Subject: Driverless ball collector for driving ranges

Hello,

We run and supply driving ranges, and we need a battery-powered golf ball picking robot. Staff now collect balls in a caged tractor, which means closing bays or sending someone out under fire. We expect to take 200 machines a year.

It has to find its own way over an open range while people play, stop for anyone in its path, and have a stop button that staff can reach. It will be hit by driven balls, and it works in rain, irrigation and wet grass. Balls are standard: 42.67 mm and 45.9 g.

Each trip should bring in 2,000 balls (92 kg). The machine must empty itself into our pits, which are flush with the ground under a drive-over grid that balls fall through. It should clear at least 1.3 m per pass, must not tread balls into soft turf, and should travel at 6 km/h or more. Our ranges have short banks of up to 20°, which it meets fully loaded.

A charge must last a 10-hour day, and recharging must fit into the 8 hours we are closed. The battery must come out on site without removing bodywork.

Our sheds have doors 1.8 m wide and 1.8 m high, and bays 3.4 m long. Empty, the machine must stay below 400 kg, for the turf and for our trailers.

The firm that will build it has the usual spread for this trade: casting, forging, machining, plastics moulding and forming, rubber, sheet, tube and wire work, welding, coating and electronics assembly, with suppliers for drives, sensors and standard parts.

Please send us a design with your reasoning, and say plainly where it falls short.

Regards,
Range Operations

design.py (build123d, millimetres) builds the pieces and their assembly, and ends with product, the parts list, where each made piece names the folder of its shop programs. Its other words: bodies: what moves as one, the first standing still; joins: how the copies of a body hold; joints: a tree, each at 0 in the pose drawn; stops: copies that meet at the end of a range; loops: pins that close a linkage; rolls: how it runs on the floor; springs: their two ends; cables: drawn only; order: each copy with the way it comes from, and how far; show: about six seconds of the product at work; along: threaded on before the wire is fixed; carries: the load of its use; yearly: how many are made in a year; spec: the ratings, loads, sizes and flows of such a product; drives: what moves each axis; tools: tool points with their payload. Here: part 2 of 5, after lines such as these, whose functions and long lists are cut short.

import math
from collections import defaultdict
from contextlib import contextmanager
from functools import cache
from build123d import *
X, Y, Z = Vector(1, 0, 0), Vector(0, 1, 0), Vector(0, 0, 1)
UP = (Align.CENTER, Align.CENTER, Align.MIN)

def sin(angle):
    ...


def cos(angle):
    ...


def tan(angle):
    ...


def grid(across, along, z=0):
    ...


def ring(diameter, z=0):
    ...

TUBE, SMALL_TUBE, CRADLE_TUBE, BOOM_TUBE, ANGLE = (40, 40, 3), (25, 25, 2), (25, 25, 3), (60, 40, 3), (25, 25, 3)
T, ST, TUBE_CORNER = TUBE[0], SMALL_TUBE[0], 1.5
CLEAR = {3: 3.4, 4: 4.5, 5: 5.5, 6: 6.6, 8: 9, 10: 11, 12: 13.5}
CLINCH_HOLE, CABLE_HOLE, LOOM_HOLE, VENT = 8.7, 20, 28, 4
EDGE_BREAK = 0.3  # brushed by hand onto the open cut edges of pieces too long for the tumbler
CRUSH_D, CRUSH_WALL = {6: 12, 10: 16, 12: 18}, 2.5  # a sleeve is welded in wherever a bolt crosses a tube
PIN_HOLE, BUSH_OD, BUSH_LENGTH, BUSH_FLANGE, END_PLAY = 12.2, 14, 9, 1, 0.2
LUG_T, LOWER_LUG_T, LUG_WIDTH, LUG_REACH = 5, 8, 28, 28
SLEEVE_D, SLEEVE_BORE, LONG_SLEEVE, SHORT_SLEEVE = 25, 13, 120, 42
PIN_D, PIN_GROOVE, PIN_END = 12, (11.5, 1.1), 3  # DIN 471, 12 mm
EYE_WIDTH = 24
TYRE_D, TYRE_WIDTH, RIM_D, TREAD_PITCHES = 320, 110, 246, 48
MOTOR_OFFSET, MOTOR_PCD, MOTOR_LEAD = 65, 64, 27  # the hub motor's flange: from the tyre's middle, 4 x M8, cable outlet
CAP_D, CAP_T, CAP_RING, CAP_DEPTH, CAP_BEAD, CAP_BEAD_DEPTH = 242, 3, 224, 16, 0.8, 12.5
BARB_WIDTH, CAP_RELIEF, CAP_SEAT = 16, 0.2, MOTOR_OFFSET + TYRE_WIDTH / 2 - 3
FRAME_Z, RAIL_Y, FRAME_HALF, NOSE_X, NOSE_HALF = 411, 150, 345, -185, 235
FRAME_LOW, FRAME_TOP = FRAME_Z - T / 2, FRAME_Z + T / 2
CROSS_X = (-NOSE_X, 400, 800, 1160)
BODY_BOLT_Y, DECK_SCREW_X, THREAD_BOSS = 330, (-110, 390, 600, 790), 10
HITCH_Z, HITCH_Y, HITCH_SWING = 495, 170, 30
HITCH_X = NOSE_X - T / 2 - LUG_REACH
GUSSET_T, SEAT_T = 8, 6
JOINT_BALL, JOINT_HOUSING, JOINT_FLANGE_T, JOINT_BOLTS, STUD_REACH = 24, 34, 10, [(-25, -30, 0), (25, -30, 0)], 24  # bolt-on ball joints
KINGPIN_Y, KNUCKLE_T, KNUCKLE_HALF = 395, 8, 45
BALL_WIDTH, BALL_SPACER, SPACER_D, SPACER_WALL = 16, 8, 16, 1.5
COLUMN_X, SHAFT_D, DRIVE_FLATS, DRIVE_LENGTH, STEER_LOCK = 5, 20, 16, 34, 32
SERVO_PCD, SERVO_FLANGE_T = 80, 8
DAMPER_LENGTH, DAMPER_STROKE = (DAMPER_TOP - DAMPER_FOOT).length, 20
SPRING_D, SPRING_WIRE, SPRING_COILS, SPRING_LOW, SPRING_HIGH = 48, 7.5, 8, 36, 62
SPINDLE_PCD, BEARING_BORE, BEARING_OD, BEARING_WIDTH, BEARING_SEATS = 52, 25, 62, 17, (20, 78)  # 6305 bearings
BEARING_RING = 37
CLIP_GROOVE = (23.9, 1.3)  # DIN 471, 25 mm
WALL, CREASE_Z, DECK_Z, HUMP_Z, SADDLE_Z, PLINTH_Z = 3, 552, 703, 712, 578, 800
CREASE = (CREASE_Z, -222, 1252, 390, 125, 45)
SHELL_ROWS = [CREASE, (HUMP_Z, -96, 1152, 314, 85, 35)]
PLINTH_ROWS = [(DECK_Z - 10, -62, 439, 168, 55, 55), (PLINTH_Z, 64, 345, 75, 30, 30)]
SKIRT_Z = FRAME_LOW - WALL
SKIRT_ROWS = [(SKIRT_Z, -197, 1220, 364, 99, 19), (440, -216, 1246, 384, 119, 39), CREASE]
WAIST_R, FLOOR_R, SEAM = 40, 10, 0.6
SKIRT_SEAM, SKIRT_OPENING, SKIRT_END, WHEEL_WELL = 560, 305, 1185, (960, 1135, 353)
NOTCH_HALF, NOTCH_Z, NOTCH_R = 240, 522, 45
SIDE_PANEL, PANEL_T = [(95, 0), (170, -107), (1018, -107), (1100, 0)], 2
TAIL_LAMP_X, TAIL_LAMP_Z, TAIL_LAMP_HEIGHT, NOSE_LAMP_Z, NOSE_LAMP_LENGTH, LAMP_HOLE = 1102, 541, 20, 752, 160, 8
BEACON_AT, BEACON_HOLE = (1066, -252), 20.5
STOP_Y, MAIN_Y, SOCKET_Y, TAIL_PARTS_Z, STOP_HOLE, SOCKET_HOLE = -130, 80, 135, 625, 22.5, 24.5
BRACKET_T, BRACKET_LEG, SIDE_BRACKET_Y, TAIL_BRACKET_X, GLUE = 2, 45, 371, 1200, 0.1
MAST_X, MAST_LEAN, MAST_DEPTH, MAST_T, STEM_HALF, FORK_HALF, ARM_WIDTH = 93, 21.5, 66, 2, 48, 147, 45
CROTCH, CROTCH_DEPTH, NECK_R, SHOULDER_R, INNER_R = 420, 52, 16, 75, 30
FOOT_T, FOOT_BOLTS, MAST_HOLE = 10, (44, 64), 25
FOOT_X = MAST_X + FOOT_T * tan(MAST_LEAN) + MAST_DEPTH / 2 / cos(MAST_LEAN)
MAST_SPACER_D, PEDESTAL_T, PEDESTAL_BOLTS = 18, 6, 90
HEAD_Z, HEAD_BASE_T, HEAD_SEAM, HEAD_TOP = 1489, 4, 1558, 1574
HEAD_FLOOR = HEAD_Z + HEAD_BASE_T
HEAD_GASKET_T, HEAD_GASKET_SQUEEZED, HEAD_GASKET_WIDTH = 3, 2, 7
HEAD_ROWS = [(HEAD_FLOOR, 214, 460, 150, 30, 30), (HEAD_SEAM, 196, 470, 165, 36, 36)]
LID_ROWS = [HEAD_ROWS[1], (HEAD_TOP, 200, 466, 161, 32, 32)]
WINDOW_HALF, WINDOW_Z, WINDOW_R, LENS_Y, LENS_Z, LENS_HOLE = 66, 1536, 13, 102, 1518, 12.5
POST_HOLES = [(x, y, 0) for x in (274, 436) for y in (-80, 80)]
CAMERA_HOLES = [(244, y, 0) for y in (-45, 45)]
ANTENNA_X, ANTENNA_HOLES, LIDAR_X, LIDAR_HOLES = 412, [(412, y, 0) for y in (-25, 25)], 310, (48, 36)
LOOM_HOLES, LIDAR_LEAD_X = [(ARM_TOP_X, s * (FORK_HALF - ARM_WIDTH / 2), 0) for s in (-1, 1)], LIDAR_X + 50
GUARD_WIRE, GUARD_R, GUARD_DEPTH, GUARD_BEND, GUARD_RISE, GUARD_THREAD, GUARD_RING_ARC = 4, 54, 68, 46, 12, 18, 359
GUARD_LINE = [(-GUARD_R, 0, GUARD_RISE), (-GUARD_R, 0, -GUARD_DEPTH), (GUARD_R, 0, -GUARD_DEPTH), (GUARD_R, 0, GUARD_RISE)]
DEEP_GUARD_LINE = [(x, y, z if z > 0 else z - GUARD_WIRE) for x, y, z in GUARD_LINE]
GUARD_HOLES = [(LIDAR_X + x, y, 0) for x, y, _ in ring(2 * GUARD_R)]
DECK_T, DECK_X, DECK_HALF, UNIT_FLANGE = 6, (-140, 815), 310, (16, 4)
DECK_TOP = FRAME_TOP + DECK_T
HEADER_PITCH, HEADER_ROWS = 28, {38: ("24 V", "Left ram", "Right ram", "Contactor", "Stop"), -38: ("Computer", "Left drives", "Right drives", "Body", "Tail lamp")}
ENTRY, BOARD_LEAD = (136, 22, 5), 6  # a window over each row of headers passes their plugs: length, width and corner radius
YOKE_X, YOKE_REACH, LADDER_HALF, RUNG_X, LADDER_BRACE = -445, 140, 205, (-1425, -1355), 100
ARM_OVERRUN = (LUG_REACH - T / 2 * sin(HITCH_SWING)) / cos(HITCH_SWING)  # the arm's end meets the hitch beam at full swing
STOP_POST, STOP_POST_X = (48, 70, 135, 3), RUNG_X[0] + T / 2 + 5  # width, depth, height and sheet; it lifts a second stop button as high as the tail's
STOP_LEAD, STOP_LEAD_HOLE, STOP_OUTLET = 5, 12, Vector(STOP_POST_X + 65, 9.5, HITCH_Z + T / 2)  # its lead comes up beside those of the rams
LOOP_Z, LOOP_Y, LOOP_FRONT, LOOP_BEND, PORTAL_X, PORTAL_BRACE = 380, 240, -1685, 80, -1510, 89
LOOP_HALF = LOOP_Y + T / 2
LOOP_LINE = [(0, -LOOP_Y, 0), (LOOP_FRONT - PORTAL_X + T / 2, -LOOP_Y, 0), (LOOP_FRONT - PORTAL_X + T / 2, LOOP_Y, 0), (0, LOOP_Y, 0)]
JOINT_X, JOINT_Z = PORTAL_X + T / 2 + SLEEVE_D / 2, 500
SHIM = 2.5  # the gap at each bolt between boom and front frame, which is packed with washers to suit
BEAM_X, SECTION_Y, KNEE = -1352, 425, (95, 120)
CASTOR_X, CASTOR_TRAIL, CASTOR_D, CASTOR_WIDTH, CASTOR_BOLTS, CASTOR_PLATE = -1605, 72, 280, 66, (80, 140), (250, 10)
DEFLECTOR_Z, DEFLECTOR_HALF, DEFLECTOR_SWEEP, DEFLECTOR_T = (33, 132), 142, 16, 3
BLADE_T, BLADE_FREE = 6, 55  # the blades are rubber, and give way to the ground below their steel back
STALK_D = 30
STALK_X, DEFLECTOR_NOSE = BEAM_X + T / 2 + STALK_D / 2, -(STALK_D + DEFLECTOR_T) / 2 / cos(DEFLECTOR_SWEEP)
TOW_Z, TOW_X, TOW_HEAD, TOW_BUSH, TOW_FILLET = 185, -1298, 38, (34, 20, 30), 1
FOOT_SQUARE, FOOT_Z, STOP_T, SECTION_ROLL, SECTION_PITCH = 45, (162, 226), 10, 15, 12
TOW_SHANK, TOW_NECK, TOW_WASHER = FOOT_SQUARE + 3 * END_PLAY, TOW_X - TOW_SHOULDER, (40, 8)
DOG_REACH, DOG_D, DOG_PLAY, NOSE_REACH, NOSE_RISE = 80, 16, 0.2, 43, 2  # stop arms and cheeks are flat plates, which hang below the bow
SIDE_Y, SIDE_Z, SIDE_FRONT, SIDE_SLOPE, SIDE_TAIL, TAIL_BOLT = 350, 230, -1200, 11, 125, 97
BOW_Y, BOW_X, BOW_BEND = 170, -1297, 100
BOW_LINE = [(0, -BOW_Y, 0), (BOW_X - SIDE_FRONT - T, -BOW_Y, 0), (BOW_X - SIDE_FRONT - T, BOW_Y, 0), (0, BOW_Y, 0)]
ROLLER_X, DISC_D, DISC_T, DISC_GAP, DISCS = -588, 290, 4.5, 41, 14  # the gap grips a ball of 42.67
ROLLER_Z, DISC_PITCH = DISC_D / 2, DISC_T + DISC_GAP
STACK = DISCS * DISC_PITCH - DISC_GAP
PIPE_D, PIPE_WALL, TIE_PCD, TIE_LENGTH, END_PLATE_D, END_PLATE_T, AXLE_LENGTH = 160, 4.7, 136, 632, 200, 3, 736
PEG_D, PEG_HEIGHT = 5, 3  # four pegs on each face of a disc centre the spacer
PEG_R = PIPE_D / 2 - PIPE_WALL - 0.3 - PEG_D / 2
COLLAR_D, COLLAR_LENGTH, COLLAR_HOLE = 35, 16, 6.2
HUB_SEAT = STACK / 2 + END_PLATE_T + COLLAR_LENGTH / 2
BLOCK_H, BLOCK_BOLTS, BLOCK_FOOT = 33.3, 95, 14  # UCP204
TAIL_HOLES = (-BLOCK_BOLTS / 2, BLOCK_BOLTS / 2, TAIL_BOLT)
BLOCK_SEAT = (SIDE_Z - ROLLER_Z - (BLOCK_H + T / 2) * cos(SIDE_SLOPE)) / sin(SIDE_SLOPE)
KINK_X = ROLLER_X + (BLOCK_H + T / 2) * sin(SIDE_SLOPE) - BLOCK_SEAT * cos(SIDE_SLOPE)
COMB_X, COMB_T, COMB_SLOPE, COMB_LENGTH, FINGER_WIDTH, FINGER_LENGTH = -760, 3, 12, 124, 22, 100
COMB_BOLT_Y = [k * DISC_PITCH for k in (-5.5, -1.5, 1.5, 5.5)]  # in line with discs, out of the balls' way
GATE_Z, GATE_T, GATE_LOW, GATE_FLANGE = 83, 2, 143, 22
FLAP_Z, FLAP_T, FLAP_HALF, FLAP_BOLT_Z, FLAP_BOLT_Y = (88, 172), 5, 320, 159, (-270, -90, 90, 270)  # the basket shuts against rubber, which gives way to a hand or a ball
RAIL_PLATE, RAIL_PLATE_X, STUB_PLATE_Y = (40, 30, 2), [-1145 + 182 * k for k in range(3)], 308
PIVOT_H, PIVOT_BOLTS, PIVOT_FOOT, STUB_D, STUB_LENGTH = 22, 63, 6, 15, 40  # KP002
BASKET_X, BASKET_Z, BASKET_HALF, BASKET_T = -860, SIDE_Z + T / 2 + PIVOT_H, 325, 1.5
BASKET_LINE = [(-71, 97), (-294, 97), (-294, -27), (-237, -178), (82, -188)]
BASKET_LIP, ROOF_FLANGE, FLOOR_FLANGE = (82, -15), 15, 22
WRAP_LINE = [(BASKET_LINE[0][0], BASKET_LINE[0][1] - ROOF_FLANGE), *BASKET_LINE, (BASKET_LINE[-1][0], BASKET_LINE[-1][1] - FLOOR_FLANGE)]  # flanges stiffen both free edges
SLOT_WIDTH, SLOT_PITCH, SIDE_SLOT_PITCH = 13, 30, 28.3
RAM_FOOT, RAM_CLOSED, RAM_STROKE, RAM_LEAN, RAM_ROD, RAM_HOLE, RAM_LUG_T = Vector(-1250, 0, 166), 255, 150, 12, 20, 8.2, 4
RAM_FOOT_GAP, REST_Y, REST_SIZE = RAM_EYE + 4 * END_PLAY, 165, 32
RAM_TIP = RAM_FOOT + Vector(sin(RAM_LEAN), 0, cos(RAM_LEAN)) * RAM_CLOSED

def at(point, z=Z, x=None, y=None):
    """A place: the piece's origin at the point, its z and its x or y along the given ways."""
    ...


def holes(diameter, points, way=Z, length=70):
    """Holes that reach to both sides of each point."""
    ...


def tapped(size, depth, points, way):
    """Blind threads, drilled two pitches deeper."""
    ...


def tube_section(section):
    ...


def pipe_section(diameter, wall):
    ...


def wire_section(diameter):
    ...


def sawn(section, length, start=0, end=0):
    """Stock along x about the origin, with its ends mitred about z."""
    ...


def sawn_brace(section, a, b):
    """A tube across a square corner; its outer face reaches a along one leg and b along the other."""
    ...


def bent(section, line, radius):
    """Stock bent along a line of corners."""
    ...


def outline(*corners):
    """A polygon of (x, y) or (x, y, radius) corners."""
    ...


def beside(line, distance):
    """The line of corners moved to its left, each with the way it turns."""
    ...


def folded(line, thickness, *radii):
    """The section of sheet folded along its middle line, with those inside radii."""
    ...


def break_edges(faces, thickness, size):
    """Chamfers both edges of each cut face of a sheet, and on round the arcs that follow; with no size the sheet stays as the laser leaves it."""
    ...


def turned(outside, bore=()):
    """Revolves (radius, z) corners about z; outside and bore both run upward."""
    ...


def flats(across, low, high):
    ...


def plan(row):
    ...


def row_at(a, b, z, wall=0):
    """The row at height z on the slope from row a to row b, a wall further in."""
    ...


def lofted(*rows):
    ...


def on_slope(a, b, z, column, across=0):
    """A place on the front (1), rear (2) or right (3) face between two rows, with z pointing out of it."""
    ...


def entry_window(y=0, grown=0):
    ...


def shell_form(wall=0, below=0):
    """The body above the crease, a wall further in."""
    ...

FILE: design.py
NOSE_LAMP_PLACE = on_slope(*PLINTH_ROWS, NOSE_LAMP_Z, 1)
STOP_PLACE, MAIN_PLACE, SOCKET_PLACE = (on_slope(*SHELL_ROWS, TAIL_PARTS_Z, 2, y) for y in (STOP_Y, MAIN_Y, SOCKET_Y))


@cache
def make_shell():
    with BuildPart() as shell:
        add(shell_form())
        add(shell_form(WALL, 5), mode=Mode.SUBTRACT)
        holes(MAST_HOLE, [(FOOT_X, 0, PLINTH_Z)], length=20)
        holes(MAST_SPACER_D + 0.5, [(FOOT_X + x, y, PLINTH_Z) for x, y, _ in grid(*FOOT_BOLTS)], length=20)
        holes(BEACON_HOLE, [(*BEACON_AT, HUMP_Z)], length=20)
        for diameter, place in ((STOP_HOLE, STOP_PLACE), (STOP_HOLE, MAIN_PLACE), (SOCKET_HOLE, SOCKET_PLACE), (LAMP_HOLE, NOSE_LAMP_PLACE)):
            holes(diameter, [place.position], Plane(place).z_dir, 20)
    return shell.part


@cache
def skirt_form(wall=0, above=0):
    floor, waist, top = SKIRT_ROWS
    turn = waist[0] + wall * tan(12)
    with BuildPart() as form:
        add(lofted(row_at(floor, waist, SKIRT_Z + wall, wall), row_at(waist, top, turn, wall), row_at(waist, top, CREASE_Z - SEAM + above, wall)))
        fillet(form.edges().filter_by_position(Axis.Z, turn - 1, turn + 1), WAIST_R - wall)
        fillet(form.edges().group_by(Axis.Z)[0], FLOOR_R - wall)
    return form.part


def skirt_half(way):
    add(skirt_form())
    add(skirt_form(WALL, 5), mode=Mode.SUBTRACT)
    split(bisect_by=Plane((SKIRT_SEAM + way * SEAM / 2, 0, 0), z_dir=X * way))


def front_opening():
    half = [(SKIRT_ROWS[0][1] - 8, NOTCH_HALF), (-115, NOTCH_HALF), (-115, SKIRT_OPENING, 60), (SKIRT_SEAM + 20, SKIRT_OPENING)]
    return outline(*half, *[(x, -y, *r) for x, y, *r in half[::-1]])


def rear_opening():
    front, rear, wide = WHEEL_WELL
    half = [(SKIRT_SEAM - 20, SKIRT_OPENING), (front, SKIRT_OPENING), (front, wide, 10), (rear, wide, 10), (rear, SKIRT_OPENING), (SKIRT_END, SKIRT_OPENING, 20)]
    return outline(*half, *[(x, -y, *r) for x, y, *r in half[::-1]])


def nose_notch():
    return Plane.YZ.offset(CREASE[1] - 1) * outline((-NOTCH_HALF, SKIRT_Z - 12), (NOTCH_HALF, SKIRT_Z - 12), (NOTCH_HALF, NOTCH_Z, NOTCH_R), (-NOTCH_HALF, NOTCH_Z, NOTCH_R))


@cache
def make_front_skirt():
    with BuildPart() as skirt:
        skirt_half(-1)
        extrude(Plane.XY.offset(SKIRT_Z - 1) * front_opening(), amount=WALL + 2, mode=Mode.SUBTRACT)
        extrude(nose_notch(), amount=36, mode=Mode.SUBTRACT)
        holes(CLEAR[6], [(x, s * BODY_BOLT_Y, SKIRT_Z) for x in CROSS_X[:2] for s in (-1, 1)], length=10)
    return skirt.part


TAIL_LAMP_PLACE = on_slope(*SKIRT_ROWS[1:], TAIL_LAMP_Z, 2, 200)


@cache
def make_rear_skirt():
    with BuildPart() as skirt:
        skirt_half(1)
        extrude(Plane.XY.offset(SKIRT_Z - 1) * rear_opening(), amount=WALL + 2, mode=Mode.SUBTRACT)
        holes(CLEAR[6], [(x, s * BODY_BOLT_Y, SKIRT_Z) for x in CROSS_X[2:] for s in (-1, 1)], length=10)
        holes(LAMP_HOLE, [TAIL_LAMP_PLACE.position], Plane(TAIL_LAMP_PLACE).z_dir, 20)
    return skirt.part


@cache
def make_side_panel():
    with BuildPart() as panel:
        extrude(outline(*[(x, z, 2) for x, z in SIDE_PANEL]), amount=PANEL_T / 2, both=True)
    return panel.part


def bracket_section(toe, upright, column):
    """A foot on the chassis, an upright, and a leg that is glued to the inside of the shell's slope."""
    low, high = (row_at(*SHELL_ROWS, z, WALL + GLUE + BRACKET_T / 2) for z in (CREASE_Z, HUMP_Z))
    slope = Vector(high[column] - low[column], HUMP_Z - CREASE_Z).normalized()
    knee = Vector(upright, CREASE_Z + (upright - low[column]) * slope.Y / slope.X)
    tip, foot = knee + slope * BRACKET_LEG, FRAME_TOP + BRACKET_T / 2
    return folded([(toe, foot), (upright, foot), (knee.X, knee.Y), (tip.X, tip.Y)], BRACKET_T, BRACKET_T)


@cache
def make_side_bracket():
    with BuildPart() as bracket:
        extrude(Plane.YZ * bracket_section(BODY_BOLT_Y - 18, SIDE_BRACKET_Y, 3), amount=30, both=True)
        holes(CLINCH_HOLE, [(0, BODY_BOLT_Y, FRAME_TOP)], length=10)
    return bracket.part


@cache
def make_tail_bracket():
    with BuildPart() as bracket:
        extrude(Plane.XZ * bracket_section(CROSS_X[-1] - 18, TAIL_BRACKET_X, 2), amount=50, both=True)
        holes(CLINCH_HOLE, [(CROSS_X[-1], 0, FRAME_TOP)], length=10)
    return bracket.part


@cache
def make_pedestal_leg():
    top, foot = PLINTH_Z - WALL - PEDESTAL_T / 2, DECK_TOP + PEDESTAL_T / 2
    with BuildPart() as leg:
        extrude(Plane.YZ * folded([(MAST_HOLE / 2 + 3, top), (58, top), (RAIL_Y - 24, foot), (RAIL_Y + 20, foot)], PEDESTAL_T, PEDESTAL_T), amount=PEDESTAL_BOLTS / 2 + 18, both=True)
        holes(CLEAR[8], [(s * FOOT_BOLTS[0] / 2, FOOT_BOLTS[1] / 2, top) for s in (-1, 1)], length=10)
        holes(CLINCH_HOLE, [(s * PEDESTAL_BOLTS / 2, RAIL_Y, foot) for s in (-1, 1)], length=10)
    return leg.part


@cache
def make_mast_spacer():
    with BuildPart() as spacer:
        extrude(pipe_section(MAST_SPACER_D, (MAST_SPACER_D - CLEAR[8]) / 2), amount=WALL)
    return spacer.part


# Mast: a welded box, drawn with x across, y up its slope and z to the rear

MAST_PLACE = at((MAST_X, 0, PLINTH_Z), (cos(MAST_LEAN), 0, -sin(MAST_LEAN)), Y)


def mast_reach(height, depth):
    return (height - PLINTH_Z + depth * sin(MAST_LEAN)) / cos(MAST_LEAN)


def mast_face(depth):
    low, high, inner = mast_reach(PLINTH_Z + FOOT_T, depth + MAST_T), mast_reach(HEAD_Z, depth), FORK_HALF - ARM_WIDTH
    half = [(STEM_HALF, low), (STEM_HALF, CROTCH, NECK_R), (FORK_HALF, CROTCH, SHOULDER_R), (FORK_HALF, high), (inner, high), (inner, CROTCH + CROTCH_DEPTH, INNER_R)]
    extrude(Plane.XY.offset(depth) * outline(*half, *[(-x, *rest) for x, *rest in half[::-1]]), amount=MAST_T)


def mast_strip(line, *radii):
    extrude(Plane.XY.offset(MAST_T) * folded(line, MAST_T, *radii), amount=MAST_DEPTH - 2 * MAST_T)
    for height, way in ((PLINTH_Z + FOOT_T, 1), (HEAD_Z, -1)):
        split(bisect_by=Plane((0, mast_reach(height, 0), 0), z_dir=(0, way * cos(MAST_LEAN), -way * sin(MAST_LEAN))))


@cache
def make_mast_front(edge=EDGE_BREAK):
    with BuildPart() as plate:
        mast_face(0)
        if edge:
            chamfer(plate.edges().group_by(Axis.Z)[0], edge)
    return plate.part


@cache
def make_mast_back(edge=EDGE_BREAK):
    with BuildPart() as plate:
        mast_face(MAST_DEPTH - MAST_T)
        if edge:
            chamfer(plate.edges().group_by(Axis.Z)[-1], edge)
    return plate.part


@cache
def make_mast_right():
    stem, arm, crotch = STEM_HALF - MAST_T / 2, FORK_HALF - MAST_T / 2, CROTCH + MAST_T / 2
    with BuildPart() as strip:
        mast_strip([(stem, 0), (stem, crotch), (arm, crotch), (arm, 800)], NECK_R, SHOULDER_R - MAST_T)
    return strip.part


@cache
def make_mast_left():
    with BuildPart() as strip:
        add(mirror(make_mast_right(), Plane.YZ, mode=Mode.PRIVATE))
    return strip.part


@cache
def make_mast_inner():
    arm, crotch = FORK_HALF - ARM_WIDTH + MAST_T / 2, CROTCH + CROTCH_DEPTH - MAST_T / 2
    with BuildPart() as strip:
        mast_strip([(-arm, 800), (-arm, crotch), (arm, crotch), (arm, 800)], INNER_R)
    return strip.part


@cache
def make_mast_foot():
    with BuildPart() as foot:
        with BuildSketch():
            RectangleRounded(math.ceil(MAST_DEPTH / cos(MAST_LEAN)) + 2, 2 * STEM_HALF + 2, 1)
        extrude(amount=FOOT_T)
        holes(MAST_HOLE, [(0, 0, 0)])
        holes(8, grid(*FOOT_BOLTS))  # tapped M8
    return foot.part


# Head

def head_holes(z, posts):
    for diameter, points in ((posts, POST_HOLES), (LOOM_HOLE, LOOM_HOLES), (CABLE_HOLE, [(LIDAR_LEAD_X, 0, 0)]), (CLEAR[4], ANTENNA_HOLES + GUARD_HOLES),
                             (CLEAR[3], [(LIDAR_X + x, y, 0) for x, y, _ in grid(*LIDAR_HOLES)])):
        holes(diameter, [(x, y, z) for x, y, _ in points], length=10)


@cache
def make_head_base():
    with BuildPart() as base:
        extrude(plan((0, *HEAD_ROWS[0][1:])), amount=HEAD_BASE_T)
        head_holes(0, 4)  # the posts' holes are tapped M4
        holes(CLEAR[4], CAMERA_HOLES)
    return base.part


@cache
def head_form(wall=0, above=0):
    with BuildPart() as form:
        add(lofted(row_at(*HEAD_ROWS, HEAD_FLOOR + wall, wall), row_at(*HEAD_ROWS, HEAD_SEAM - HEAD_GASKET_SQUEEZED + above, wall)))
        fillet(form.edges().group_by(Axis.Z)[0], WALL + 1 - wall)
    return form.part


def head_window(play=0):
    half, low, top = WINDOW_HALF - play, HEAD_FLOOR - 8, WINDOW_Z - play
    return Plane.YZ.offset(HEAD_ROWS[1][1]) * outline((-half - 3, low), (half + 3, low), (half - 4, top, WINDOW_R), (4 - half, top, WINDOW_R))


WINDOW_DEPTH = 62
LENS_PLACES = [on_slope(*HEAD_ROWS, LENS_Z, 1, s * LENS_Y) for s in (-1, 1)]


@cache
def make_head_cover():
    with BuildPart() as cover:
        add(head_form())
        add(head_form(WALL, 5), mode=Mode.SUBTRACT)
        extrude(head_window(), amount=WINDOW_DEPTH, mode=Mode.SUBTRACT)
        head_holes(HEAD_FLOOR, CLEAR[4])
        holes(LENS_HOLE, [p.position for p in LENS_PLACES], Plane(LENS_PLACES[0]).z_dir, 20)
    return cover.part


@cache
def lid_form(wall=0, below=0):
    with BuildPart() as form:
        add(lofted(row_at(*LID_ROWS, HEAD_SEAM - below, wall), row_at(*LID_ROWS, HEAD_TOP - wall, wall)))
        fillet(form.edges().group_by(Axis.Z)[-1], 15 - wall)
    return form.part


@cache
def make_head_lid():
    with BuildPart() as lid:
        add(lid_form())
        add(lid_form(WALL, 5), mode=Mode.SUBTRACT)
        holes(CLEAR[4], [(x, y, HEAD_TOP) for x, y, _ in POST_HOLES], length=10)
    return lid.part


@cache
def make_head_gasket():
    outer, inner = (plan((0, *row_at(*HEAD_ROWS, HEAD_SEAM - HEAD_GASKET_SQUEEZED, wall)[1:])) for wall in (0, HEAD_GASKET_WIDTH))
    with BuildPart() as gasket:
        extrude(outer, amount=HEAD_GASKET_T)
        extrude(inner, amount=HEAD_GASKET_T, mode=Mode.SUBTRACT)
    return gasket.part


@cache
def make_antenna_window():
    with BuildPart() as window:
        extrude(plan(row_at(*LID_ROWS, HEAD_TOP, 16)).moved(Pos(0, 0, -HEAD_TOP)), amount=PANEL_T)
        holes(CLEAR[4], POST_HOLES)
    return window.part


@cache
def make_guard_hoop():
    with BuildPart() as hoop:
        bent(wire_section(GUARD_WIRE), GUARD_LINE, GUARD_BEND)
    return hoop.part


@cache
def make_deep_guard_hoop():
    with BuildPart() as hoop:
        bent(wire_section(GUARD_WIRE), DEEP_GUARD_LINE, GUARD_BEND)
    return hoop.part


@cache
def make_guard_ring():
    with BuildPart() as guard:
        with BuildSketch(Plane.XZ):
            with Locations((GUARD_R + GUARD_WIRE, 0)):
                Circle(GUARD_WIRE / 2)
        revolve(axis=Axis.Z, revolution_arc=GUARD_RING_ARC)
    return guard.part


# Boom

BOOM_FROM, BOOM_TO = RUNG_X[0] + T / 2, YOKE_X
BOOM_MID, BOOM_HALF = (BOOM_FROM + BOOM_TO) / 2, BOOM_TUBE[0] / 2
ARM_END = HITCH_X + ARM_OVERRUN
ARM_MID = (YOKE_X + ARM_END) / 2
LADDER_FROM, LADDER_TO = PORTAL_X + T / 2, RUNG_X[1] + T / 2
LADDER_MID = (LADDER_FROM + LADDER_TO) / 2
YOKE_SPREAD = HITCH_Y + T / 2 - BOOM_HALF


@cache
def make_boom_tube():
    with BuildPart() as tube:
        sawn(tube_section(BOOM_TUBE), BOOM_TO - BOOM_FROM)
        holes(CABLE_HOLE, [(BEAM_X - BOOM_MID, 0, -T / 2)], length=10)
        holes(STOP_LEAD_HOLE, [(STOP_OUTLET.X - BOOM_MID, STOP_OUTLET.Y, T / 2)], length=10)
    return tube.part


@cache
def make_yoke_bar():
    with BuildPart() as tube:
        sawn(tube_section(TUBE), 2 * HITCH_Y - T)
        holes(CABLE_HOLE, [(0, 0, 0)], Y)
    return tube.part


@cache
def make_yoke_arm():
    with BuildPart() as tube:
        sawn(tube_section(TUBE), ARM_END - YOKE_X)
        holes(SLEEVE_D, [(HITCH_X - ARM_MID, 0, 0)], Y)
    return tube.part


@cache
def make_yoke_brace():
    with BuildPart() as tube:
        sawn_brace(TUBE, YOKE_REACH, YOKE_SPREAD)
    return tube.part


@cache
def make_ladder_rail():
    with BuildPart() as tube:
        sawn(tube_section(TUBE), LADDER_TO - LADDER_FROM)
        holes(CRUSH_D[12], [(JOINT_X - LADDER_MID, 0, JOINT_Z - HITCH_Z)], Y)
    return tube.part


@cache
def make_ladder_rung():
    with BuildPart() as tube:
        sawn(tube_section(TUBE), 2 * (LADDER_HALF - T))
    return tube.part


@cache
def make_half_rung():
    with BuildPart() as tube:
        sawn(tube_section(TUBE), LADDER_HALF - T - BOOM_HALF)
    return tube.part


@cache
def make_ladder_brace():
    with BuildPart() as tube:
        sawn_brace(TUBE, LADDER_BRACE, LADDER_BRACE)
    return tube.part


@cache
def make_stop_post():
    """A channel that is open to the rear, where the switch gets its nut; it is too narrow for a ball."""
    width, depth, height, sheet = STOP_POST
    side, web = (width - sheet) / 2, sheet / 2
    with BuildPart() as post:
        extrude(folded([(depth, -side), (web, -side), (web, side), (depth, side)], sheet, sheet), amount=height)
        holes(STOP_HOLE, [(0, 0, TAIL_PARTS_Z - STOP_OUTLET.Z)], X, 10)
    return post.part


# Front frame

PORTAL_RISE = HITCH_Z - LOOP_Z
WING = (BEAM_X - PORTAL_X, SECTION_Y - LOOP_Y)


@cache
def make_bumper_loop():
    with BuildPart() as loop:
        bent(tube_section(TUBE), LOOP_LINE, LOOP_BEND)
    return loop.part


@cache
def make_portal_bar():
    with BuildPart() as tube:
        sawn(tube_section(TUBE), 2 * LOOP_HALF)
    return tube.part


@cache
def make_portal_post():
    with BuildPart() as tube:
        sawn(tube_section(TUBE), PORTAL_RISE - T)
    return tube.part


@cache
def make_portal_brace():
    with BuildPart() as tube:
        sawn_brace(TUBE, PORTAL_BRACE, PORTAL_RISE)
    return tube.part


@cache
def make_joint_sleeve():
    with BuildPart() as sleeve:
        sawn(pipe_section(SLEEVE_D, (SLEEVE_D - SLEEVE_BORE) / 2), LOOP_HALF - LADDER_HALF - SHIM)
    return sleeve.part


@cache
def make_frame_link():
    with BuildPart() as tube:
        sawn(tube_section(TUBE), BEAM_X - PORTAL_X - T)
    return tube.part


@cache
def make_wing_brace():
    with BuildPart() as tube:
        sawn_brace(TUBE, *WING)
    return tube.part


BEAM_OUTLET = SECTION_Y - 60


@cache
def make_tow_beam():
    with BuildPart() as tube:
        sawn(tube_section(TUBE), 2 * SECTION_Y - T)
        holes(CABLE_HOLE, [(0, 0, T / 2)], length=10)
        holes(CABLE_HOLE, [(s * BEAM_OUTLET, -T / 2, 0) for s in (-1, 1)], Y, 10)
    return tube.part


@cache
def make_drop_post():
    with BuildPart() as tube:
        sawn(tube_section(TUBE), LOOP_Z + T / 2 - FOOT_Z[1])
    return tube.part


@cache
def make_knee_brace():
    with BuildPart() as tube:
        sawn_brace(SMALL_TUBE, *KNEE)
    return tube.part


@cache
def make_post_foot():
    with BuildPart() as foot:
        with Locations((0, 0, FOOT_Z[0] - TOW_Z)):
            Box(FOOT_SQUARE, FOOT_SQUARE, FOOT_Z[1] - FOOT_Z[0], align=UP)
        holes(TOW_BUSH[0], [(0, 0, 0)], X)
        holes(VENT, [(0, 0, 0)], Y)  # grease holes
    return foot.part


@cache
def make_roll_stop():
    """A wing on the post's foot; the stop arm's nose lands flat on it at full roll."""
    top = [(y, NOSE_RISE / cos(SECTION_ROLL) - y * tan(SECTION_ROLL)) for y in (LONG_SLEEVE / 2, FOOT_SQUARE / 2)]
    with BuildPart() as stop:
        extrude(outline((FOOT_SQUARE / 2, FOOT_Z[0] - TOW_Z), (LONG_SLEEVE / 2, FOOT_Z[0] - TOW_Z, 2), *top), amount=STOP_T / 2, both=True)
    return stop.part


CASTOR_PLATE_X = (LOOP_FRONT + T / 2, PORTAL_X - T / 2)
CASTOR_Z = LOOP_Z - T / 2


@cache
def make_castor_plate():
    with BuildPart() as plate:
        extrude(plan((0, *(x - CASTOR_X for x in CASTOR_PLATE_X), CASTOR_PLATE[0] / 2, 2, 2)), amount=CASTOR_PLATE[1])
        holes(10, grid(*CASTOR_BOLTS))  # tapped M10
    return plate.part


STALK_Z = (DEFLECTOR_Z[0] + BLADE_FREE + 6, LOOP_Z + T / 2 - 6)


@cache
def make_deflector_stalk():
    with BuildPart() as stalk:
        sawn(wire_section(STALK_D), STALK_Z[1] - STALK_Z[0])
    return stalk.part


@cache
def make_stalk_gusset():
    with BuildPart() as gusset:
        extrude(outline((0, 0), (-34, 0), (-34, -8), (-8, -60), (0, -60)), amount=GUSSET_T / 2, both=True)
    return gusset.part


@cache
def make_deflector():
    tip = DEFLECTOR_NOSE + DEFLECTOR_HALF * tan(DEFLECTOR_SWEEP)
    with BuildPart() as deflector:
        extrude(folded([(tip, -DEFLECTOR_HALF), (DEFLECTOR_NOSE, 0), (tip, DEFLECTOR_HALF)], DEFLECTOR_T, DEFLECTOR_T), amount=DEFLECTOR_Z[1] - DEFLECTOR_Z[0] - BLADE_FREE)
    return deflector.part


BLADE_LENGTH = math.ceil(DEFLECTOR_HALF / cos(DEFLECTOR_SWEEP))


@cache
def make_deflector_blade():
    with BuildPart() as blade:
        Box(BLADE_LENGTH, DEFLECTOR_Z[1] - DEFLECTOR_Z[0], BLADE_T, align=UP)
    return blade.part


# Sections

TOW_R = TOW_BUSH[2] / 2 - 0.03
TOW_PIN = [(TOW_R - 1, -TOW_SHANK), (TOW_R, 1 - TOW_SHANK), (TOW_R, -TOW_FILLET), (TOW_R + TOW_FILLET, 0), (TOW_HEAD / 2, 0), (TOW_HEAD / 2, TOW_NECK + 17), (TOW_HEAD / 2 - 1, TOW_NECK + 18)]


@cache
def make_tow_pin():
    with BuildPart() as pin:
        turned(TOW_PIN)
        holes(SLEEVE_D, [(0, 0, TOW_NECK)], Y)
        tapped(12, 26, [(0, 0, -TOW_SHANK)], Z)
    return pin.part


@cache
def make_tow_washer():
    with BuildPart() as washer:
        extrude(pipe_section(TOW_WASHER[0], (TOW_WASHER[0] - CLEAR[12]) / 2), amount=TOW_WASHER[1])
    return washer.part


@cache
def make_stop_arm():
    r = TOW_HEAD / 2
    with BuildPart() as arm:
        extrude(outline((-NOSE_REACH, NOSE_RISE, 1), (-r, NOSE_RISE, 2), (-r, -r, 15), (r, -r, 30), (DOG_REACH + 13, -12, 10), (DOG_REACH + 13, 12, 10), (r, r, 30), (-r, r, 20), (-NOSE_REACH, 15, 4)), amount=STOP_T / 2, both=True)
        holes(SLEEVE_D + 0.3, [(0, 0, 0)])
        holes(10, [(DOG_REACH, 0, 0)])  # tapped M10
    return arm.part


COLLAR = [(COLLAR_D / 2 - 0.5, -COLLAR_LENGTH / 2), (COLLAR_D / 2, 0.5 - COLLAR_LENGTH / 2), (COLLAR_D / 2, COLLAR_LENGTH / 2 - 0.5), (COLLAR_D / 2 - 0.5, COLLAR_LENGTH / 2)]
COLLAR_BORE = [(10.6, -COLLAR_LENGTH / 2), (10.1, 0.5 - COLLAR_LENGTH / 2), (10.1, COLLAR_LENGTH / 2 - 0.5), (10.6, COLLAR_LENGTH / 2)]


@cache
def make_collar():
    with BuildPart() as collar:
        turned(COLLAR, COLLAR_BORE)
        holes(COLLAR_HOLE, [(0, 0, 0)], Y)
    return collar.part


BOW_UNDER, BOW_BEHIND, RAM_EYE_AT = SIDE_Z - T / 2 - TOW_Z, BOW_X + T / 2 - TOW_X, (RAM_FOOT.X - TOW_X, RAM_FOOT.Z - TOW_Z)


@cache
def make_tow_cheek():
    """The head of a screw in the stop arm runs in the slot, whose ends limit the pitch."""
    tail, swing = DOG_REACH + 17, SECTION_PITCH - math.degrees(DOG_PLAY / DOG_REACH)
    with BuildPart() as cheek:
        extrude(outline((-13, BOW_UNDER), (-13, -14, 10), (36, -36, 12), (tail, -36, 12), (tail, 33, 12), (BOW_BEHIND, BOW_UNDER + 30), (BOW_BEHIND, BOW_UNDER)), amount=LUG_T / 2, both=True)
        with BuildSketch():
            SlotArc(CenterArc((0, 0), DOG_REACH, -swing, 2 * swing, mode=Mode.PRIVATE), DOG_D + 2 * DOG_PLAY)
        extrude(amount=LUG_T, both=True, mode=Mode.SUBTRACT)
        holes(PIN_HOLE, [(0, 0, 0)])
        holes(18, [(*RAM_EYE_AT, 0)])  # the way to the ram's pin
    return cheek.part


@cache
def make_ram_cheek():
    x, z = RAM_EYE_AT
    with BuildPart() as cheek:
        extrude(outline((BOW_BEHIND, BOW_UNDER + 33), (BOW_BEHIND, z + 11, 10), (x - 11, z - 12, 8), (x + 12, z - 12, 9), (x + 12, z + 11, 9), (BOW_BEHIND + 12, BOW_UNDER + 33, 4)), amount=RAM_LUG_T / 2, both=True)
        holes(RAM_HOLE, [(x, z, 0)])
    return cheek.part


@cache
def make_rail_plate():
    length, height, thickness = RAIL_PLATE
    with BuildPart() as plate:
        with BuildSketch():
            RectangleRounded(length, height, 2)
            Circle(3, mode=Mode.SUBTRACT)
        extrude(amount=thickness)
    return plate.part


@cache
def make_section_bow():
    with BuildPart() as bow:
        bent(tube_section(TUBE), BOW_LINE, BOW_BEND)
    return bow.part


@cache
def make_front_stub():
    with BuildPart() as tube:
        sawn(tube_section(TUBE), SIDE_Y - BOW_Y - T)
    return tube.part


SIDE_MID, TAIL_MID = (SIDE_FRONT + KINK_X) / 2, (BLOCK_SEAT + SIDE_TAIL) / 2


@cache
def make_side_rail():
    with BuildPart() as tube:
        sawn(tube_section(TUBE), KINK_X - SIDE_FRONT, 0, SIDE_SLOPE / 2)
        chamfer(tube.faces().sort_by(Axis.X)[0].outer_wire().edges(), EDGE_BREAK)
        holes(CRUSH_D[6], [(BASKET_X - SIDE_MID + s * PIVOT_BOLTS / 2, 0, 0) for s in (-1, 1)], Y)
    return tube.part

@cache
def make_tail_rail():
    with BuildPart() as tube:
        sawn(tube_section(TUBE), 2 * TAIL_MID, -SIDE_SLOPE / 2)
        holes(CRUSH_D[10], [(BLOCK_SEAT - TAIL_MID + x, 0, 0) for x in TAIL_HOLES], Y)
    return tube.part


COMB_Z = SIDE_Z + T / 2


@cache
def make_comb_bar():
    with BuildPart() as tube:
        sawn(tube_section(SMALL_TUBE), 2 * SIDE_Y - T)
        holes(CRUSH_D[6], [(y, 0, 0) for y in COMB_BOLT_Y])
    return tube.part


@cache
def make_gate_post():
    with BuildPart() as tube:
        sawn(tube_section(SMALL_TUBE), COMB_Z - ST - GATE_Z)
    return tube.part


@cache
def make_gate(edge=EDGE_BREAK):
    middle = GATE_T / 2
    with BuildPart() as gate:
        extrude(Plane.YZ * folded([(COMB_Z - 5, middle), (GATE_LOW + middle, middle), (GATE_LOW + middle, -GATE_FLANGE)], GATE_T, GATE_T), amount=BASKET_HALF, both=True)
        with Locations(*[(s * BASKET_HALF, GATE_LOW, 0) for s in (-1, 1)]):
            Box(2 * (ST + 4), 6 * GATE_T, 4 * GATE_FLANGE, mode=Mode.SUBTRACT)  # room for the posts
        break_edges(gate.faces(), GATE_T, edge)
        holes(CLEAR[6], [(y, FLAP_BOLT_Z, 0) for y in FLAP_BOLT_Y], length=10)
    return gate.part


@cache
def make_gate_flap():
    with BuildPart() as flap:
        with Locations((0, sum(FLAP_Z) / 2, 0)):
            Box(2 * FLAP_HALF, FLAP_Z[1] - FLAP_Z[0], FLAP_T, align=UP)
        holes(CLEAR[6], [(y, FLAP_BOLT_Z, 0) for y in FLAP_BOLT_Y])
    return flap.part


@cache
def make_comb(edge=EDGE_BREAK):
    bend = (ST / 2 + 3, COMB_T / 2)
    tip = (bend[0] + COMB_LENGTH * cos(COMB_SLOPE), bend[1] - COMB_LENGTH * sin(COMB_SLOPE))
    with BuildPart() as comb:
        extrude(Plane.XZ * folded([(-ST / 2, COMB_T / 2), bend, tip], COMB_T, COMB_T), amount=STACK / 2, both=True)
        with BuildSketch(Plane((tip[0], 0, tip[1]), x_dir=(cos(COMB_SLOPE), 0, -sin(COMB_SLOPE)), z_dir=(sin(COMB_SLOPE), 0, cos(COMB_SLOPE)))):
            with GridLocations(0, DISC_PITCH, 1, DISCS):
                RectangleRounded(2 * FINGER_LENGTH, DISC_PITCH - FINGER_WIDTH, 6)
        extrude(amount=COMB_T, both=True, mode=Mode.SUBTRACT)
        break_edges(comb.faces(), COMB_T, edge)
        holes(CLEAR[6], [(0, y, 0) for y in COMB_BOLT_Y], length=10)
    return comb.part


@cache
def make_disc():
    r, half = DISC_D / 2, DISC_T / 2
    face = [(10.3, 0), (10.4, half), (r - 6, half), (r - 0.3, half - 1), (r, 0)]
    with BuildPart() as disc:
        revolve(Plane.XZ * outline(*face, *[(x, -z) for x, z in face[-2:0:-1]]), Axis.Z)
        for k in (-1, 1):
            with Locations(at(Z * (k * half), Z * k)), PolarLocations(PEG_R, 4):
                Cone(PEG_D / 2, PEG_D / 2 - 0.8, PEG_HEIGHT, align=UP)
        holes(10.5, ring(TIE_PCD))
    return disc.part


@cache
def make_disc_spacer():
    with BuildPart() as spacer:
        extrude(pipe_section(PIPE_D, PIPE_WALL), amount=DISC_GAP / 2, both=True)
    return spacer.part


@cache
def make_end_plate():
    with BuildPart() as plate:
        Cylinder(END_PLATE_D / 2, END_PLATE_T, align=UP)
        holes(SHAFT_D + 0.5, [(0, 0, 0)])
        holes(10.5, ring(TIE_PCD))
        with PolarLocations(PEG_R, 4):
            Cylinder(PEG_D / 2 + 0.5, 4 * END_PLATE_T, mode=Mode.SUBTRACT)
    return plate.part


@cache
def make_roller_axle():
    with BuildPart() as axle:
        Cylinder(SHAFT_D / 2, AXLE_LENGTH)
        holes(COLLAR_HOLE, [(0, 0, HUB_SEAT)], Y)  # the other hub slides, so that the tie rods can draw the stack tight
    return axle.part


@cache
def make_basket_wrap(edge=EDGE_BREAK):
    fields = ((21, 39, 179), (19, 37, 97), (19, 45, 140), (21, 25, 150), (21, 170, 295))  # slots: count, from and to along their wall
    with BuildPart() as wrap:
        extrude(Plane.XZ * folded(WRAP_LINE, BASKET_T, BASKET_T), amount=BASKET_HALF - BASKET_T, both=True)
        for wall, (count, first, last) in zip((0, 1, 2, 3, 3), fields):
            a, b = (Vector(x, 0, z) for x, z in BASKET_LINE[wall:wall + 2])
            with BuildSketch(Plane(a, x_dir=b - a, z_dir=(b - a).cross(Y))):
                with Locations(((first + last) / 2, 0)), GridLocations(0, SLOT_PITCH, 1, count):
                    SlotOverall(last - first, SLOT_WIDTH)
            extrude(amount=BASKET_T, both=True, mode=Mode.SUBTRACT)
        break_edges(wrap.faces(), BASKET_T, edge)
    return wrap.part


@cache
def make_basket_side(edge=EDGE_BREAK):
    rim = [(x, z, 2 * BASKET_T) if turn else (x, z) for x, z, turn in beside(BASKET_LINE, -BASKET_T / 2)]
    with BuildPart() as side:
        extrude(outline(*rim, (*BASKET_LIP, 5)), amount=BASKET_T / 2, both=True)
        with BuildSketch():
            for k in range(7):
                low = -146 if k else -45
                with Locations((-263 + k * SIDE_SLOT_PITCH, (60 + low) / 2)):
                    SlotOverall(60 - low, SLOT_WIDTH, rotation=90)
        extrude(amount=BASKET_T, both=True, mode=Mode.SUBTRACT)
        break_edges(side.faces(), BASKET_T, edge)
    return side.part


@cache
def make_basket_bar():
    """It lies in the corner behind the ram's lugs, and takes their load to the sides."""
    with BuildPart() as tube:
        sawn(tube_section(SMALL_TUBE), 2 * (BASKET_HALF - BASKET_T))
    return tube.part


@cache
def make_basket_rest():
    with BuildPart() as rest:
        extrude(outline((0, 0), (REST_SIZE, 0), (REST_SIZE, 4), (4, REST_SIZE), (0, REST_SIZE)), amount=RAM_LUG_T / 2, both=True)
    return rest.part


STUB = [(19.5, 0), (19.5, 3), (11, 3), (11, SIDE_Y - BASKET_HALF - 8), (STUB_D / 2, SIDE_Y - BASKET_HALF - 8), (STUB_D / 2, STUB_LENGTH - 1), (STUB_D / 2 - 1, STUB_LENGTH)]


@cache
def make_basket_stub():
    with BuildPart() as stub:
        turned(STUB)
    return stub.part


@cache
def make_ram_lug():
    x, z = RAM_TIP.X - BASKET_X, RAM_TIP.Z - BASKET_Z
    front, top = BASKET_LINE[1][0] - BASKET_T / 2, BASKET_LINE[1][1] + BASKET_T / 2
    with BuildPart() as lug:
        extrude(outline((x - 11, z - 10, 9), (x + 21, z - 12, 4), (front - 14, top - 4, 10), (front - 6, top - ST), (front, top - ST), (front, top), (front + ST, top), (front + ST, top + 6), (x + 8, z + 11, 10), (x - 11, z + 11, 9)), amount=RAM_LUG_T / 2, both=True)
        holes(RAM_HOLE, [(x, z, 0)])
    return lug.part


# Standard parts

SOCKET_HEAD = {3: 5.5, 4: 7, 5: 8.5, 6: 10, 8: 13, 10: DOG_D, 12: 18}
BUTTON_HEAD = {3: (5.7, 1.65), 4: (7.6, 2.2), 5: (9.5, 2.75)}
HEXAGON = {4: 7, 6: 10, 8: 13, 10: 16, 12: 18}
BOLT_HEAD = {6: 4, 8: 5.3, 10: 6.4, 12: 7.5}
LOCK_NUT = {6: (5.2, 7), 8: (6.8, 9.2), 10: (8.4, 11.4), 12: (10.8, 14.4)}
WASHER, LARGE_WASHER = {6: (6.4, 12, 1.6), 10: (10.5, 20, 2), 12: (13, 24, SHIM)}, (6.4, 18, 1.6)
SHOULDER_SCREW = {8: (6, 11, 4.58, 2.6, 13, 5.5), 12: (10, 16, 7.91, 3, 18, 8)}  # ISO 7379: thread and its length, neck and its length, head and its height
PLAIN_NUT, JAM_NUT = 3.2, 6


def hexagon(across, height, z=0, mode=Mode.ADD):
    with BuildSketch(Plane.XY.offset(z)) as sketch:
        RegularPolygon(across / 2, 6, major_radius=False)
    extrude(sketch.sketch, amount=height, mode=mode)


def shank(size, length):
    return [(0.45 * size, -length), (size / 2, 0.05 * size - length), (size / 2, 0)]


@cache
def make_socket_screw(size, length):
    head = SOCKET_HEAD[size] / 2
    with BuildPart() as screw:
        turned([*shank(size, length), (head, 0), (head, 0.9 * size), (head - 0.09 * size, size)])
        hexagon(round(0.8 * size), size, 0.45 * size, Mode.SUBTRACT)
    return screw.part


@cache
def make_button_screw(size, length):
    head, height = BUTTON_HEAD[size]
    with BuildPart() as screw:
        turned([*shank(size, length), (head / 2, 0), (head / 2, 0.15 * height), (0.45 * head, 0.4 * height), (0.2 * head, height)])
        hexagon(0.6 * size, size, 0.4 * height, Mode.SUBTRACT)
    return screw.part


@cache
def make_bolt(size, length):
    with BuildPart() as bolt:
        turned(shank(size, length))
        hexagon(HEXAGON[size], BOLT_HEAD[size])
    return bolt.part


@cache
def make_set_screw(size, length):
    with BuildPart() as screw:
        turned(shank(size, length))
        hexagon(size / 2, size, -length / 2, Mode.SUBTRACT)
    return screw.part


@cache
def make_shoulder_screw(diameter, length):
    size, tail, neck, neck_length, head, height = SHOULDER_SCREW[diameter]
    r = diameter / 2 - 0.01
    with BuildPart() as screw:
        turned([*shank(size, tail)[:2], (size / 2, -neck_length), (neck / 2, -neck_length), (neck / 2, 0), (r - 0.3, 0), (r, 0.3), (r, length), (head / 2, length), (head / 2, length + height - 0.6), (head / 2 - 0.6, length + height)])
        hexagon(diameter / 2, height, length + 0.4 * height, Mode.SUBTRACT)
    return screw.part


@cache
def make_nut(size, height, across=None):
    with BuildPart() as nut:
        hexagon(across or HEXAGON[size], height)
        holes(size, [(0, 0, 0)])
    return nut.part


@cache
def make_lock_nut(size):
    height, total = LOCK_NUT[size]
    with BuildPart() as nut:
        hexagon(HEXAGON[size], height)
        turned([(0.47 * HEXAGON[size], height), (0.4 * HEXAGON[size], total)])
        holes(size, [(0, 0, 0)])
    return nut.part


@cache
def make_washer(sizes):
    bore, outside, thickness = sizes
    with BuildPart() as washer:
        extrude(pipe_section(outside, (outside - bore) / 2), amount=thickness)
    return washer.part


@cache
def make_clinch_nut():
    with BuildPart() as nut:
        turned([(CLINCH_HOLE / 2, -0.9), (CLINCH_HOLE / 2, 0), (5.5, 0), (5.5, 4)], [(3, -0.9), (3, 4)])
    return nut.part


@cache
def make_standoff(size, length):
    with BuildPart() as standoff:
        turned(shank(size, 2 * size))
        hexagon(SOCKET_HEAD[size], length)
        tapped(size, 2 * size, [(0, 0, length)], -Z)
    return standoff.part


@cache
def make_tie_rod():
    with BuildPart() as rod:
        turned(shank(10, TIE_LENGTH))
    return rod.part


@cache
def make_flanged_bush():
    with BuildPart() as bush:
        turned([(BUSH_OD / 2 + 0.025, BUSH_FLANGE - BUSH_LENGTH), (BUSH_OD / 2 + 0.025, 0), (10, 0), (10, BUSH_FLANGE)], [(6.03, BUSH_FLANGE - BUSH_LENGTH), (6.03, BUSH_FLANGE)])
    return bush.part


@cache
def make_wrapped_bush():
    with BuildPart() as bush:
        extrude(pipe_section(TOW_BUSH[0] + 0.06, (TOW_BUSH[0] - TOW_BUSH[2]) / 2 + 0.01), amount=-TOW_BUSH[1])
    return bush.part


# Hole, length and bore; those that are named for a cable grip it. Each is slit, and goes round its lead once the plug has passed the bare hole. Each has a lip behind its wall
MOTOR_CABLE = 10
GROMMETS = {"Grommet": (CABLE_HOLE, 5, 14), "Long grommet": (CABLE_HOLE, T + 2, 16), "Large grommet": (LOOM_HOLE, 7, 22), "Motor grommet": (CABLE_HOLE, 5, MOTOR_CABLE),
            "Deck grommet": (CABLE_HOLE, DECK_T, MOTOR_CABLE), "Ram grommet": (CABLE_HOLE, 5, BOARD_LEAD), "Stop grommet": (STOP_LEAD_HOLE, 5, STOP_LEAD)}


@cache
def make_grommet(name):
    hole, length, bore = GROMMETS[name]
    r = hole / 2
    with BuildPart() as grommet:
        turned([(r - 0.6, -length), (r + 0.25, 1.5 - length), (r + 0.25, 0), (r + 2, 0), (r + 1, 2)], [(bore / 2, -length), (bore / 2, 2)])
    return grommet.part


@cache
def make_cable_entry():
    with BuildPart() as entry:
        extrude(entry_window(grown=0.25), amount=-5)
        extrude(entry_window(grown=2), amount=2)
        holes(BOARD_LEAD, [(k * HEADER_PITCH, 0, 0) for k in range(-2, 3)])
    return entry.part


@cache
def make_bearing_inner():
    with BuildPart() as inner:
        extrude(pipe_section(BEARING_RING, (BEARING_RING - BEARING_BORE) / 2), amount=BEARING_WIDTH)
    return inner.part


@cache
def make_bearing_outer():
    with BuildPart() as outer:
        extrude(pipe_section(BEARING_OD, (BEARING_OD - BEARING_RING - 0.1) / 2), amount=BEARING_WIDTH)
    return outer.part


CIRCLIPS = {"Circlip": (CLIP_GROOVE, 3, 4, 4.2), "Pin circlip": (PIN_GROOVE, 2.1, 3.3, 2)}  # groove, width at the back, lugs and gap


@cache
def make_circlip(name):
    (groove, width), back, lug, gap = CIRCLIPS[name]
    r = groove / 2
    with BuildPart() as clip:
        with BuildSketch():
            with Locations((0, 0.2 * back)):
                Circle(r + 0.8 * back)
            with Locations((0, 0.5 - r - lug / 2)):
                Rectangle(gap + 2 * lug, lug + 1)
            Circle(r, mode=Mode.SUBTRACT)
            Rectangle(gap, 2 * r, align=(Align.CENTER, Align.MAX), mode=Mode.SUBTRACT)
            with Locations(*[(s * (gap + lug) / 2, -r - 0.45 * lug) for s in (-1, 1)]):
                Circle(lug / 4, mode=Mode.SUBTRACT)
        extrude(amount=width - 0.1)
    return clip.part


ROD_END_BALL, ROD_END_STUD, ROD_END_THREAD = 22.2, 54, 33


@cache
def make_rod_end():
    with BuildPart() as body:
        Cylinder(16, 12, rotation=(90, 0, 0))
        fillet(body.edges().filter_by(GeomType.CIRCLE), 1.8)
        turned([*shank(12, ROD_END_STUD)[:2], (6, ROD_END_THREAD - ROD_END_STUD), (5.5, -13)])
        Sphere(ROD_END_BALL / 2 + 0.03, mode=Mode.SUBTRACT)
    return body.part


@cache
def make_rod_end_ball():
    with BuildPart() as ball:
        Sphere(ROD_END_BALL / 2, rotation=(90, 0, 0))
        Box(30, BALL_WIDTH, 30, mode=Mode.INTERSECT)
        holes(12.02, [(0, 0, 0)], Y)
    return ball.part


STUD_END = STUD_REACH + KNUCKLE_T + 18


@cache
def make_ball_joint():
    """Its stud points down and its flange to the arm; the boot is left off."""
    r, (x, y, _) = JOINT_HOUSING / 2, JOINT_BOLTS[1]
    half = [(x + 11, y - 11, 10), (x + 11, y + 8, 10), (r - 3, 0)]
    with BuildPart() as housing:
        turned([(r, -7), (r, 12), (r - 3, 16)])
        extrude(outline(*half, *[(-u, *rest) for u, *rest in half[::-1]]), amount=JOINT_FLANGE_T / 2, both=True)
        Sphere(JOINT_BALL / 2 + 0.03, mode=Mode.SUBTRACT)
        holes(10.5, JOINT_BOLTS)
    return housing.part


@cache
def make_ball_stud():
    with BuildPart() as stud:
        turned([*shank(12, STUD_END)[:2], (6, -STUD_REACH), (10, -STUD_REACH), (10, 5 - STUD_REACH), (7, 8 - STUD_REACH), (7, 0)])
        Sphere(JOINT_BALL / 2)
    return stud.part


ROLLER_GRUB, BASKET_GRUB = Vector(0, -14.3, BLOCK_H + SHAFT_D / 2 + 5), Vector(0, -11, PIVOT_H + STUB_D / 2 + 4)


def block_housing(length, width, foot, height, hub, body, bolts, hole, bore):
    """A pillow block on z = 0 with its shaft along y."""
    with BuildSketch() as sole:
        RectangleRounded(length, width, 0.3 * width)
    extrude(sole.sketch, amount=foot)
    extrude(Plane.XZ * outline((-1.1 * hub, foot), (1.1 * hub, foot), (hub, height), (-hub, height)), amount=body / 2, both=True)
    with Locations(at((0, 0, height), Y)):
        Cylinder(hub, body)
    with Locations(at((0, 0, height), (sin(40), 0, cos(40)))):
        Cylinder(2.5, hub + 7, align=UP)  # grease nipple
    holes(bore, [(0, 0, height)], Y)
    holes(1.4 * bore, [(0, s * 0.83 * body, height) for s in (-1, 1)], Y, body)
    holes(hole, [(s * bolts / 2, 0, 0) for s in (-1, 1)], length=2 * foot)


@cache
def make_roller_block():
    with BuildPart() as block:
        block_housing(127, 38, BLOCK_FOOT, BLOCK_H, 31.7, 22, BLOCK_BOLTS, 13, 28.3)
    return block.part


@cache
def make_roller_insert():
    with BuildPart() as insert:
        extrude(Plane((0, 12.7, BLOCK_H), z_dir=-Y) * pipe_section(28.2, (28.2 - SHAFT_D) / 2), amount=31)
        holes(6, [ROLLER_GRUB], length=16)
    return insert.part


@cache
def make_basket_block():
    with BuildPart() as block:
        block_housing(80, 16, PIVOT_FOOT, PIVOT_H, 21, 15, PIVOT_BOLTS, 7, 22.1)
    return block.part


@cache
def make_basket_insert():
    with BuildPart() as insert:
        extrude(Plane((0, 8, PIVOT_H), z_dir=-Y) * pipe_section(22, (22 - STUB_D) / 2), amount=23)
        holes(4, [BASKET_GRUB], length=12)
    return insert.part


# Bought units: wheels, servos, dampers, castor and actuators

MOTOR_THREAD, MOTOR_CORE, TYRE_FROM, TYRE_TO = 12, 90, MOTOR_OFFSET - TYRE_WIDTH / 2, MOTOR_OFFSET + TYRE_WIDTH / 2


@cache
def make_hub_stator():
    with BuildPart() as stator:
        turned([(44, 0), (45, 1), (45, 32), (MOTOR_CORE, 32), (MOTOR_CORE, 80), (20, 80), (20, 95)])
        tapped(8, MOTOR_THREAD, ring(MOTOR_PCD), Z)
    return stator.part


@cache
def make_hub_rotor():
    rim, seat, face = RIM_D / 2, CAP_RING / 2, TYRE_FROM + 6
    bead = [(seat, CAP_SEAT), (seat, CAP_SEAT - CAP_BEAD_DEPTH + 1.6), (seat + CAP_BEAD + 0.1, CAP_SEAT - CAP_BEAD_DEPTH + 0.1), (seat + CAP_BEAD + 0.1, CAP_SEAT - CAP_DEPTH - 1)]  # the cap snaps in here
    with BuildPart() as rotor:
        turned([(20.1, 95.2), (20.1, 81), (MOTOR_CORE + 1, 81), (MOTOR_CORE + 1, 31), (45.1, 31), (45.1, face - 3), (66, face - 3), (69, face), (rim - 6, face), (rim - 4, face - 3), (rim, face - 3), (rim, CAP_SEAT), *bead])
        with Locations((0, 0, face - 3)), PolarLocations(57, 6):
            Cylinder(4.5, 5)
    return rotor.part


@cache
def make_tyre():
    rim, crown, depth = RIM_D / 2, TYRE_D / 2, 4
    with BuildPart() as tyre:
        revolve(Plane.XZ * outline((rim, TYRE_FROM + 3), (rim + 5, TYRE_FROM), (crown, TYRE_FROM, 16), (crown, TYRE_TO, 16), (rim + 5, TYRE_TO), (rim, TYRE_TO - 3)), Axis.Z)
        for k in (-1.5, -0.5, 0.5, 1.5):
            extrude(Plane.XY.offset(MOTOR_OFFSET + 19 * k) * pipe_section(TYRE_D + 2, depth + 1), amount=2.5, both=True, mode=Mode.SUBTRACT)
        with Locations((0, 0, MOTOR_OFFSET)), PolarLocations(crown, TREAD_PITCHES, 180 / TREAD_PITCHES):
            Box(2 * depth + 1, 7, TYRE_WIDTH, mode=Mode.SUBTRACT)
    return tyre.part


SERVO_HEIGHT, SERVO_SOCKET = 180, Vector(-38, 0, 165)


@cache
def make_servo_case():
    with BuildPart() as case:
        extrude(plan((0, -40, 40, 40, 8, 8)), amount=SERVO_FLANGE_T)
        turned([(32, 0), (32, 70), (30, 72), (30, 150), (28, 152), (28, SERVO_HEIGHT - 3), (25, SERVO_HEIGHT)])
        with Locations(at((0, 0, SERVO_SOCKET.Z), -X)):
            Cylinder(8, -SERVO_SOCKET.X, align=UP)
        Cylinder(15.1, 42, align=UP, mode=Mode.SUBTRACT)
        holes(CLEAR[6], ring(SERVO_PCD))
    return case.part


@cache
def make_servo_output():
    with BuildPart() as socket:
        Cylinder(SHAFT_D / 2 + 0.03, DRIVE_LENGTH - 1.8, align=UP)
        flats(DRIVE_FLATS + 0.06, 0, DRIVE_LENGTH)
    with BuildPart() as output:
        turned([(15, 0.2), (15, 41.8)])
        add(socket.part, mode=Mode.SUBTRACT)
    return output.part


PISTON_Z, PISTON_LENGTH, SPRING_LENGTH = 100, 20, DAMPER_LENGTH - SPRING_LOW - SPRING_HIGH


def damper_eye(z):
    with Locations(at((0, 0, z), Y)):
        Cylinder(12, EYE_WIDTH)
    holes(12.06, [(0, 0, z)], Y)


@cache
def make_damper_tube():
    seat, room = SPRING_D / 2 + 1, PISTON_LENGTH / 2 + DAMPER_STROKE
    with BuildPart() as tube:
        turned([(9, 7), (9, 17), (13, 21), (13, SPRING_LOW - 5), (seat, SPRING_LOW - 5), (seat, SPRING_LOW), (13, SPRING_LOW), (13, PISTON_Z + room + 10),
                (5.05, PISTON_Z + room + 10), (5.05, PISTON_Z + room), (10.05, PISTON_Z + room), (10.05, PISTON_Z - room)])
        damper_eye(0)
    return tube.part


@cache
def make_damper_rod():
    seat, z = SPRING_D / 2 + 1, DAMPER_LENGTH - SPRING_HIGH
    with BuildPart() as rod:
        turned([(10, PISTON_Z - PISTON_LENGTH / 2), (10, PISTON_Z + PISTON_LENGTH / 2), (5, PISTON_Z + PISTON_LENGTH / 2), (5, z), (seat, z), (seat, z + 5), (9, z + 12), (9, DAMPER_LENGTH - 7)])
        damper_eye(DAMPER_LENGTH)
    return rod.part


@cache
def make_damper_spring():
    with BuildPart() as spring:
        with BuildLine():
            coil = Helix((SPRING_LENGTH - SPRING_WIRE) / SPRING_COILS, SPRING_LENGTH - SPRING_WIRE, (SPRING_D - SPRING_WIRE) / 2, center=(0, 0, SPRING_WIRE / 2))
        sweep(Plane(coil @ 0, z_dir=coil % 0) * wire_section(SPRING_WIRE), coil, is_frenet=True)
    return spring.part


CASTOR_HEIGHT, CASTOR_TOP_T, CASTOR_CROWN, CASTOR_LEG, CASTOR_AXLE = CASTOR_Z - CASTOR_D / 2, 6, 26, (85, 6), 20
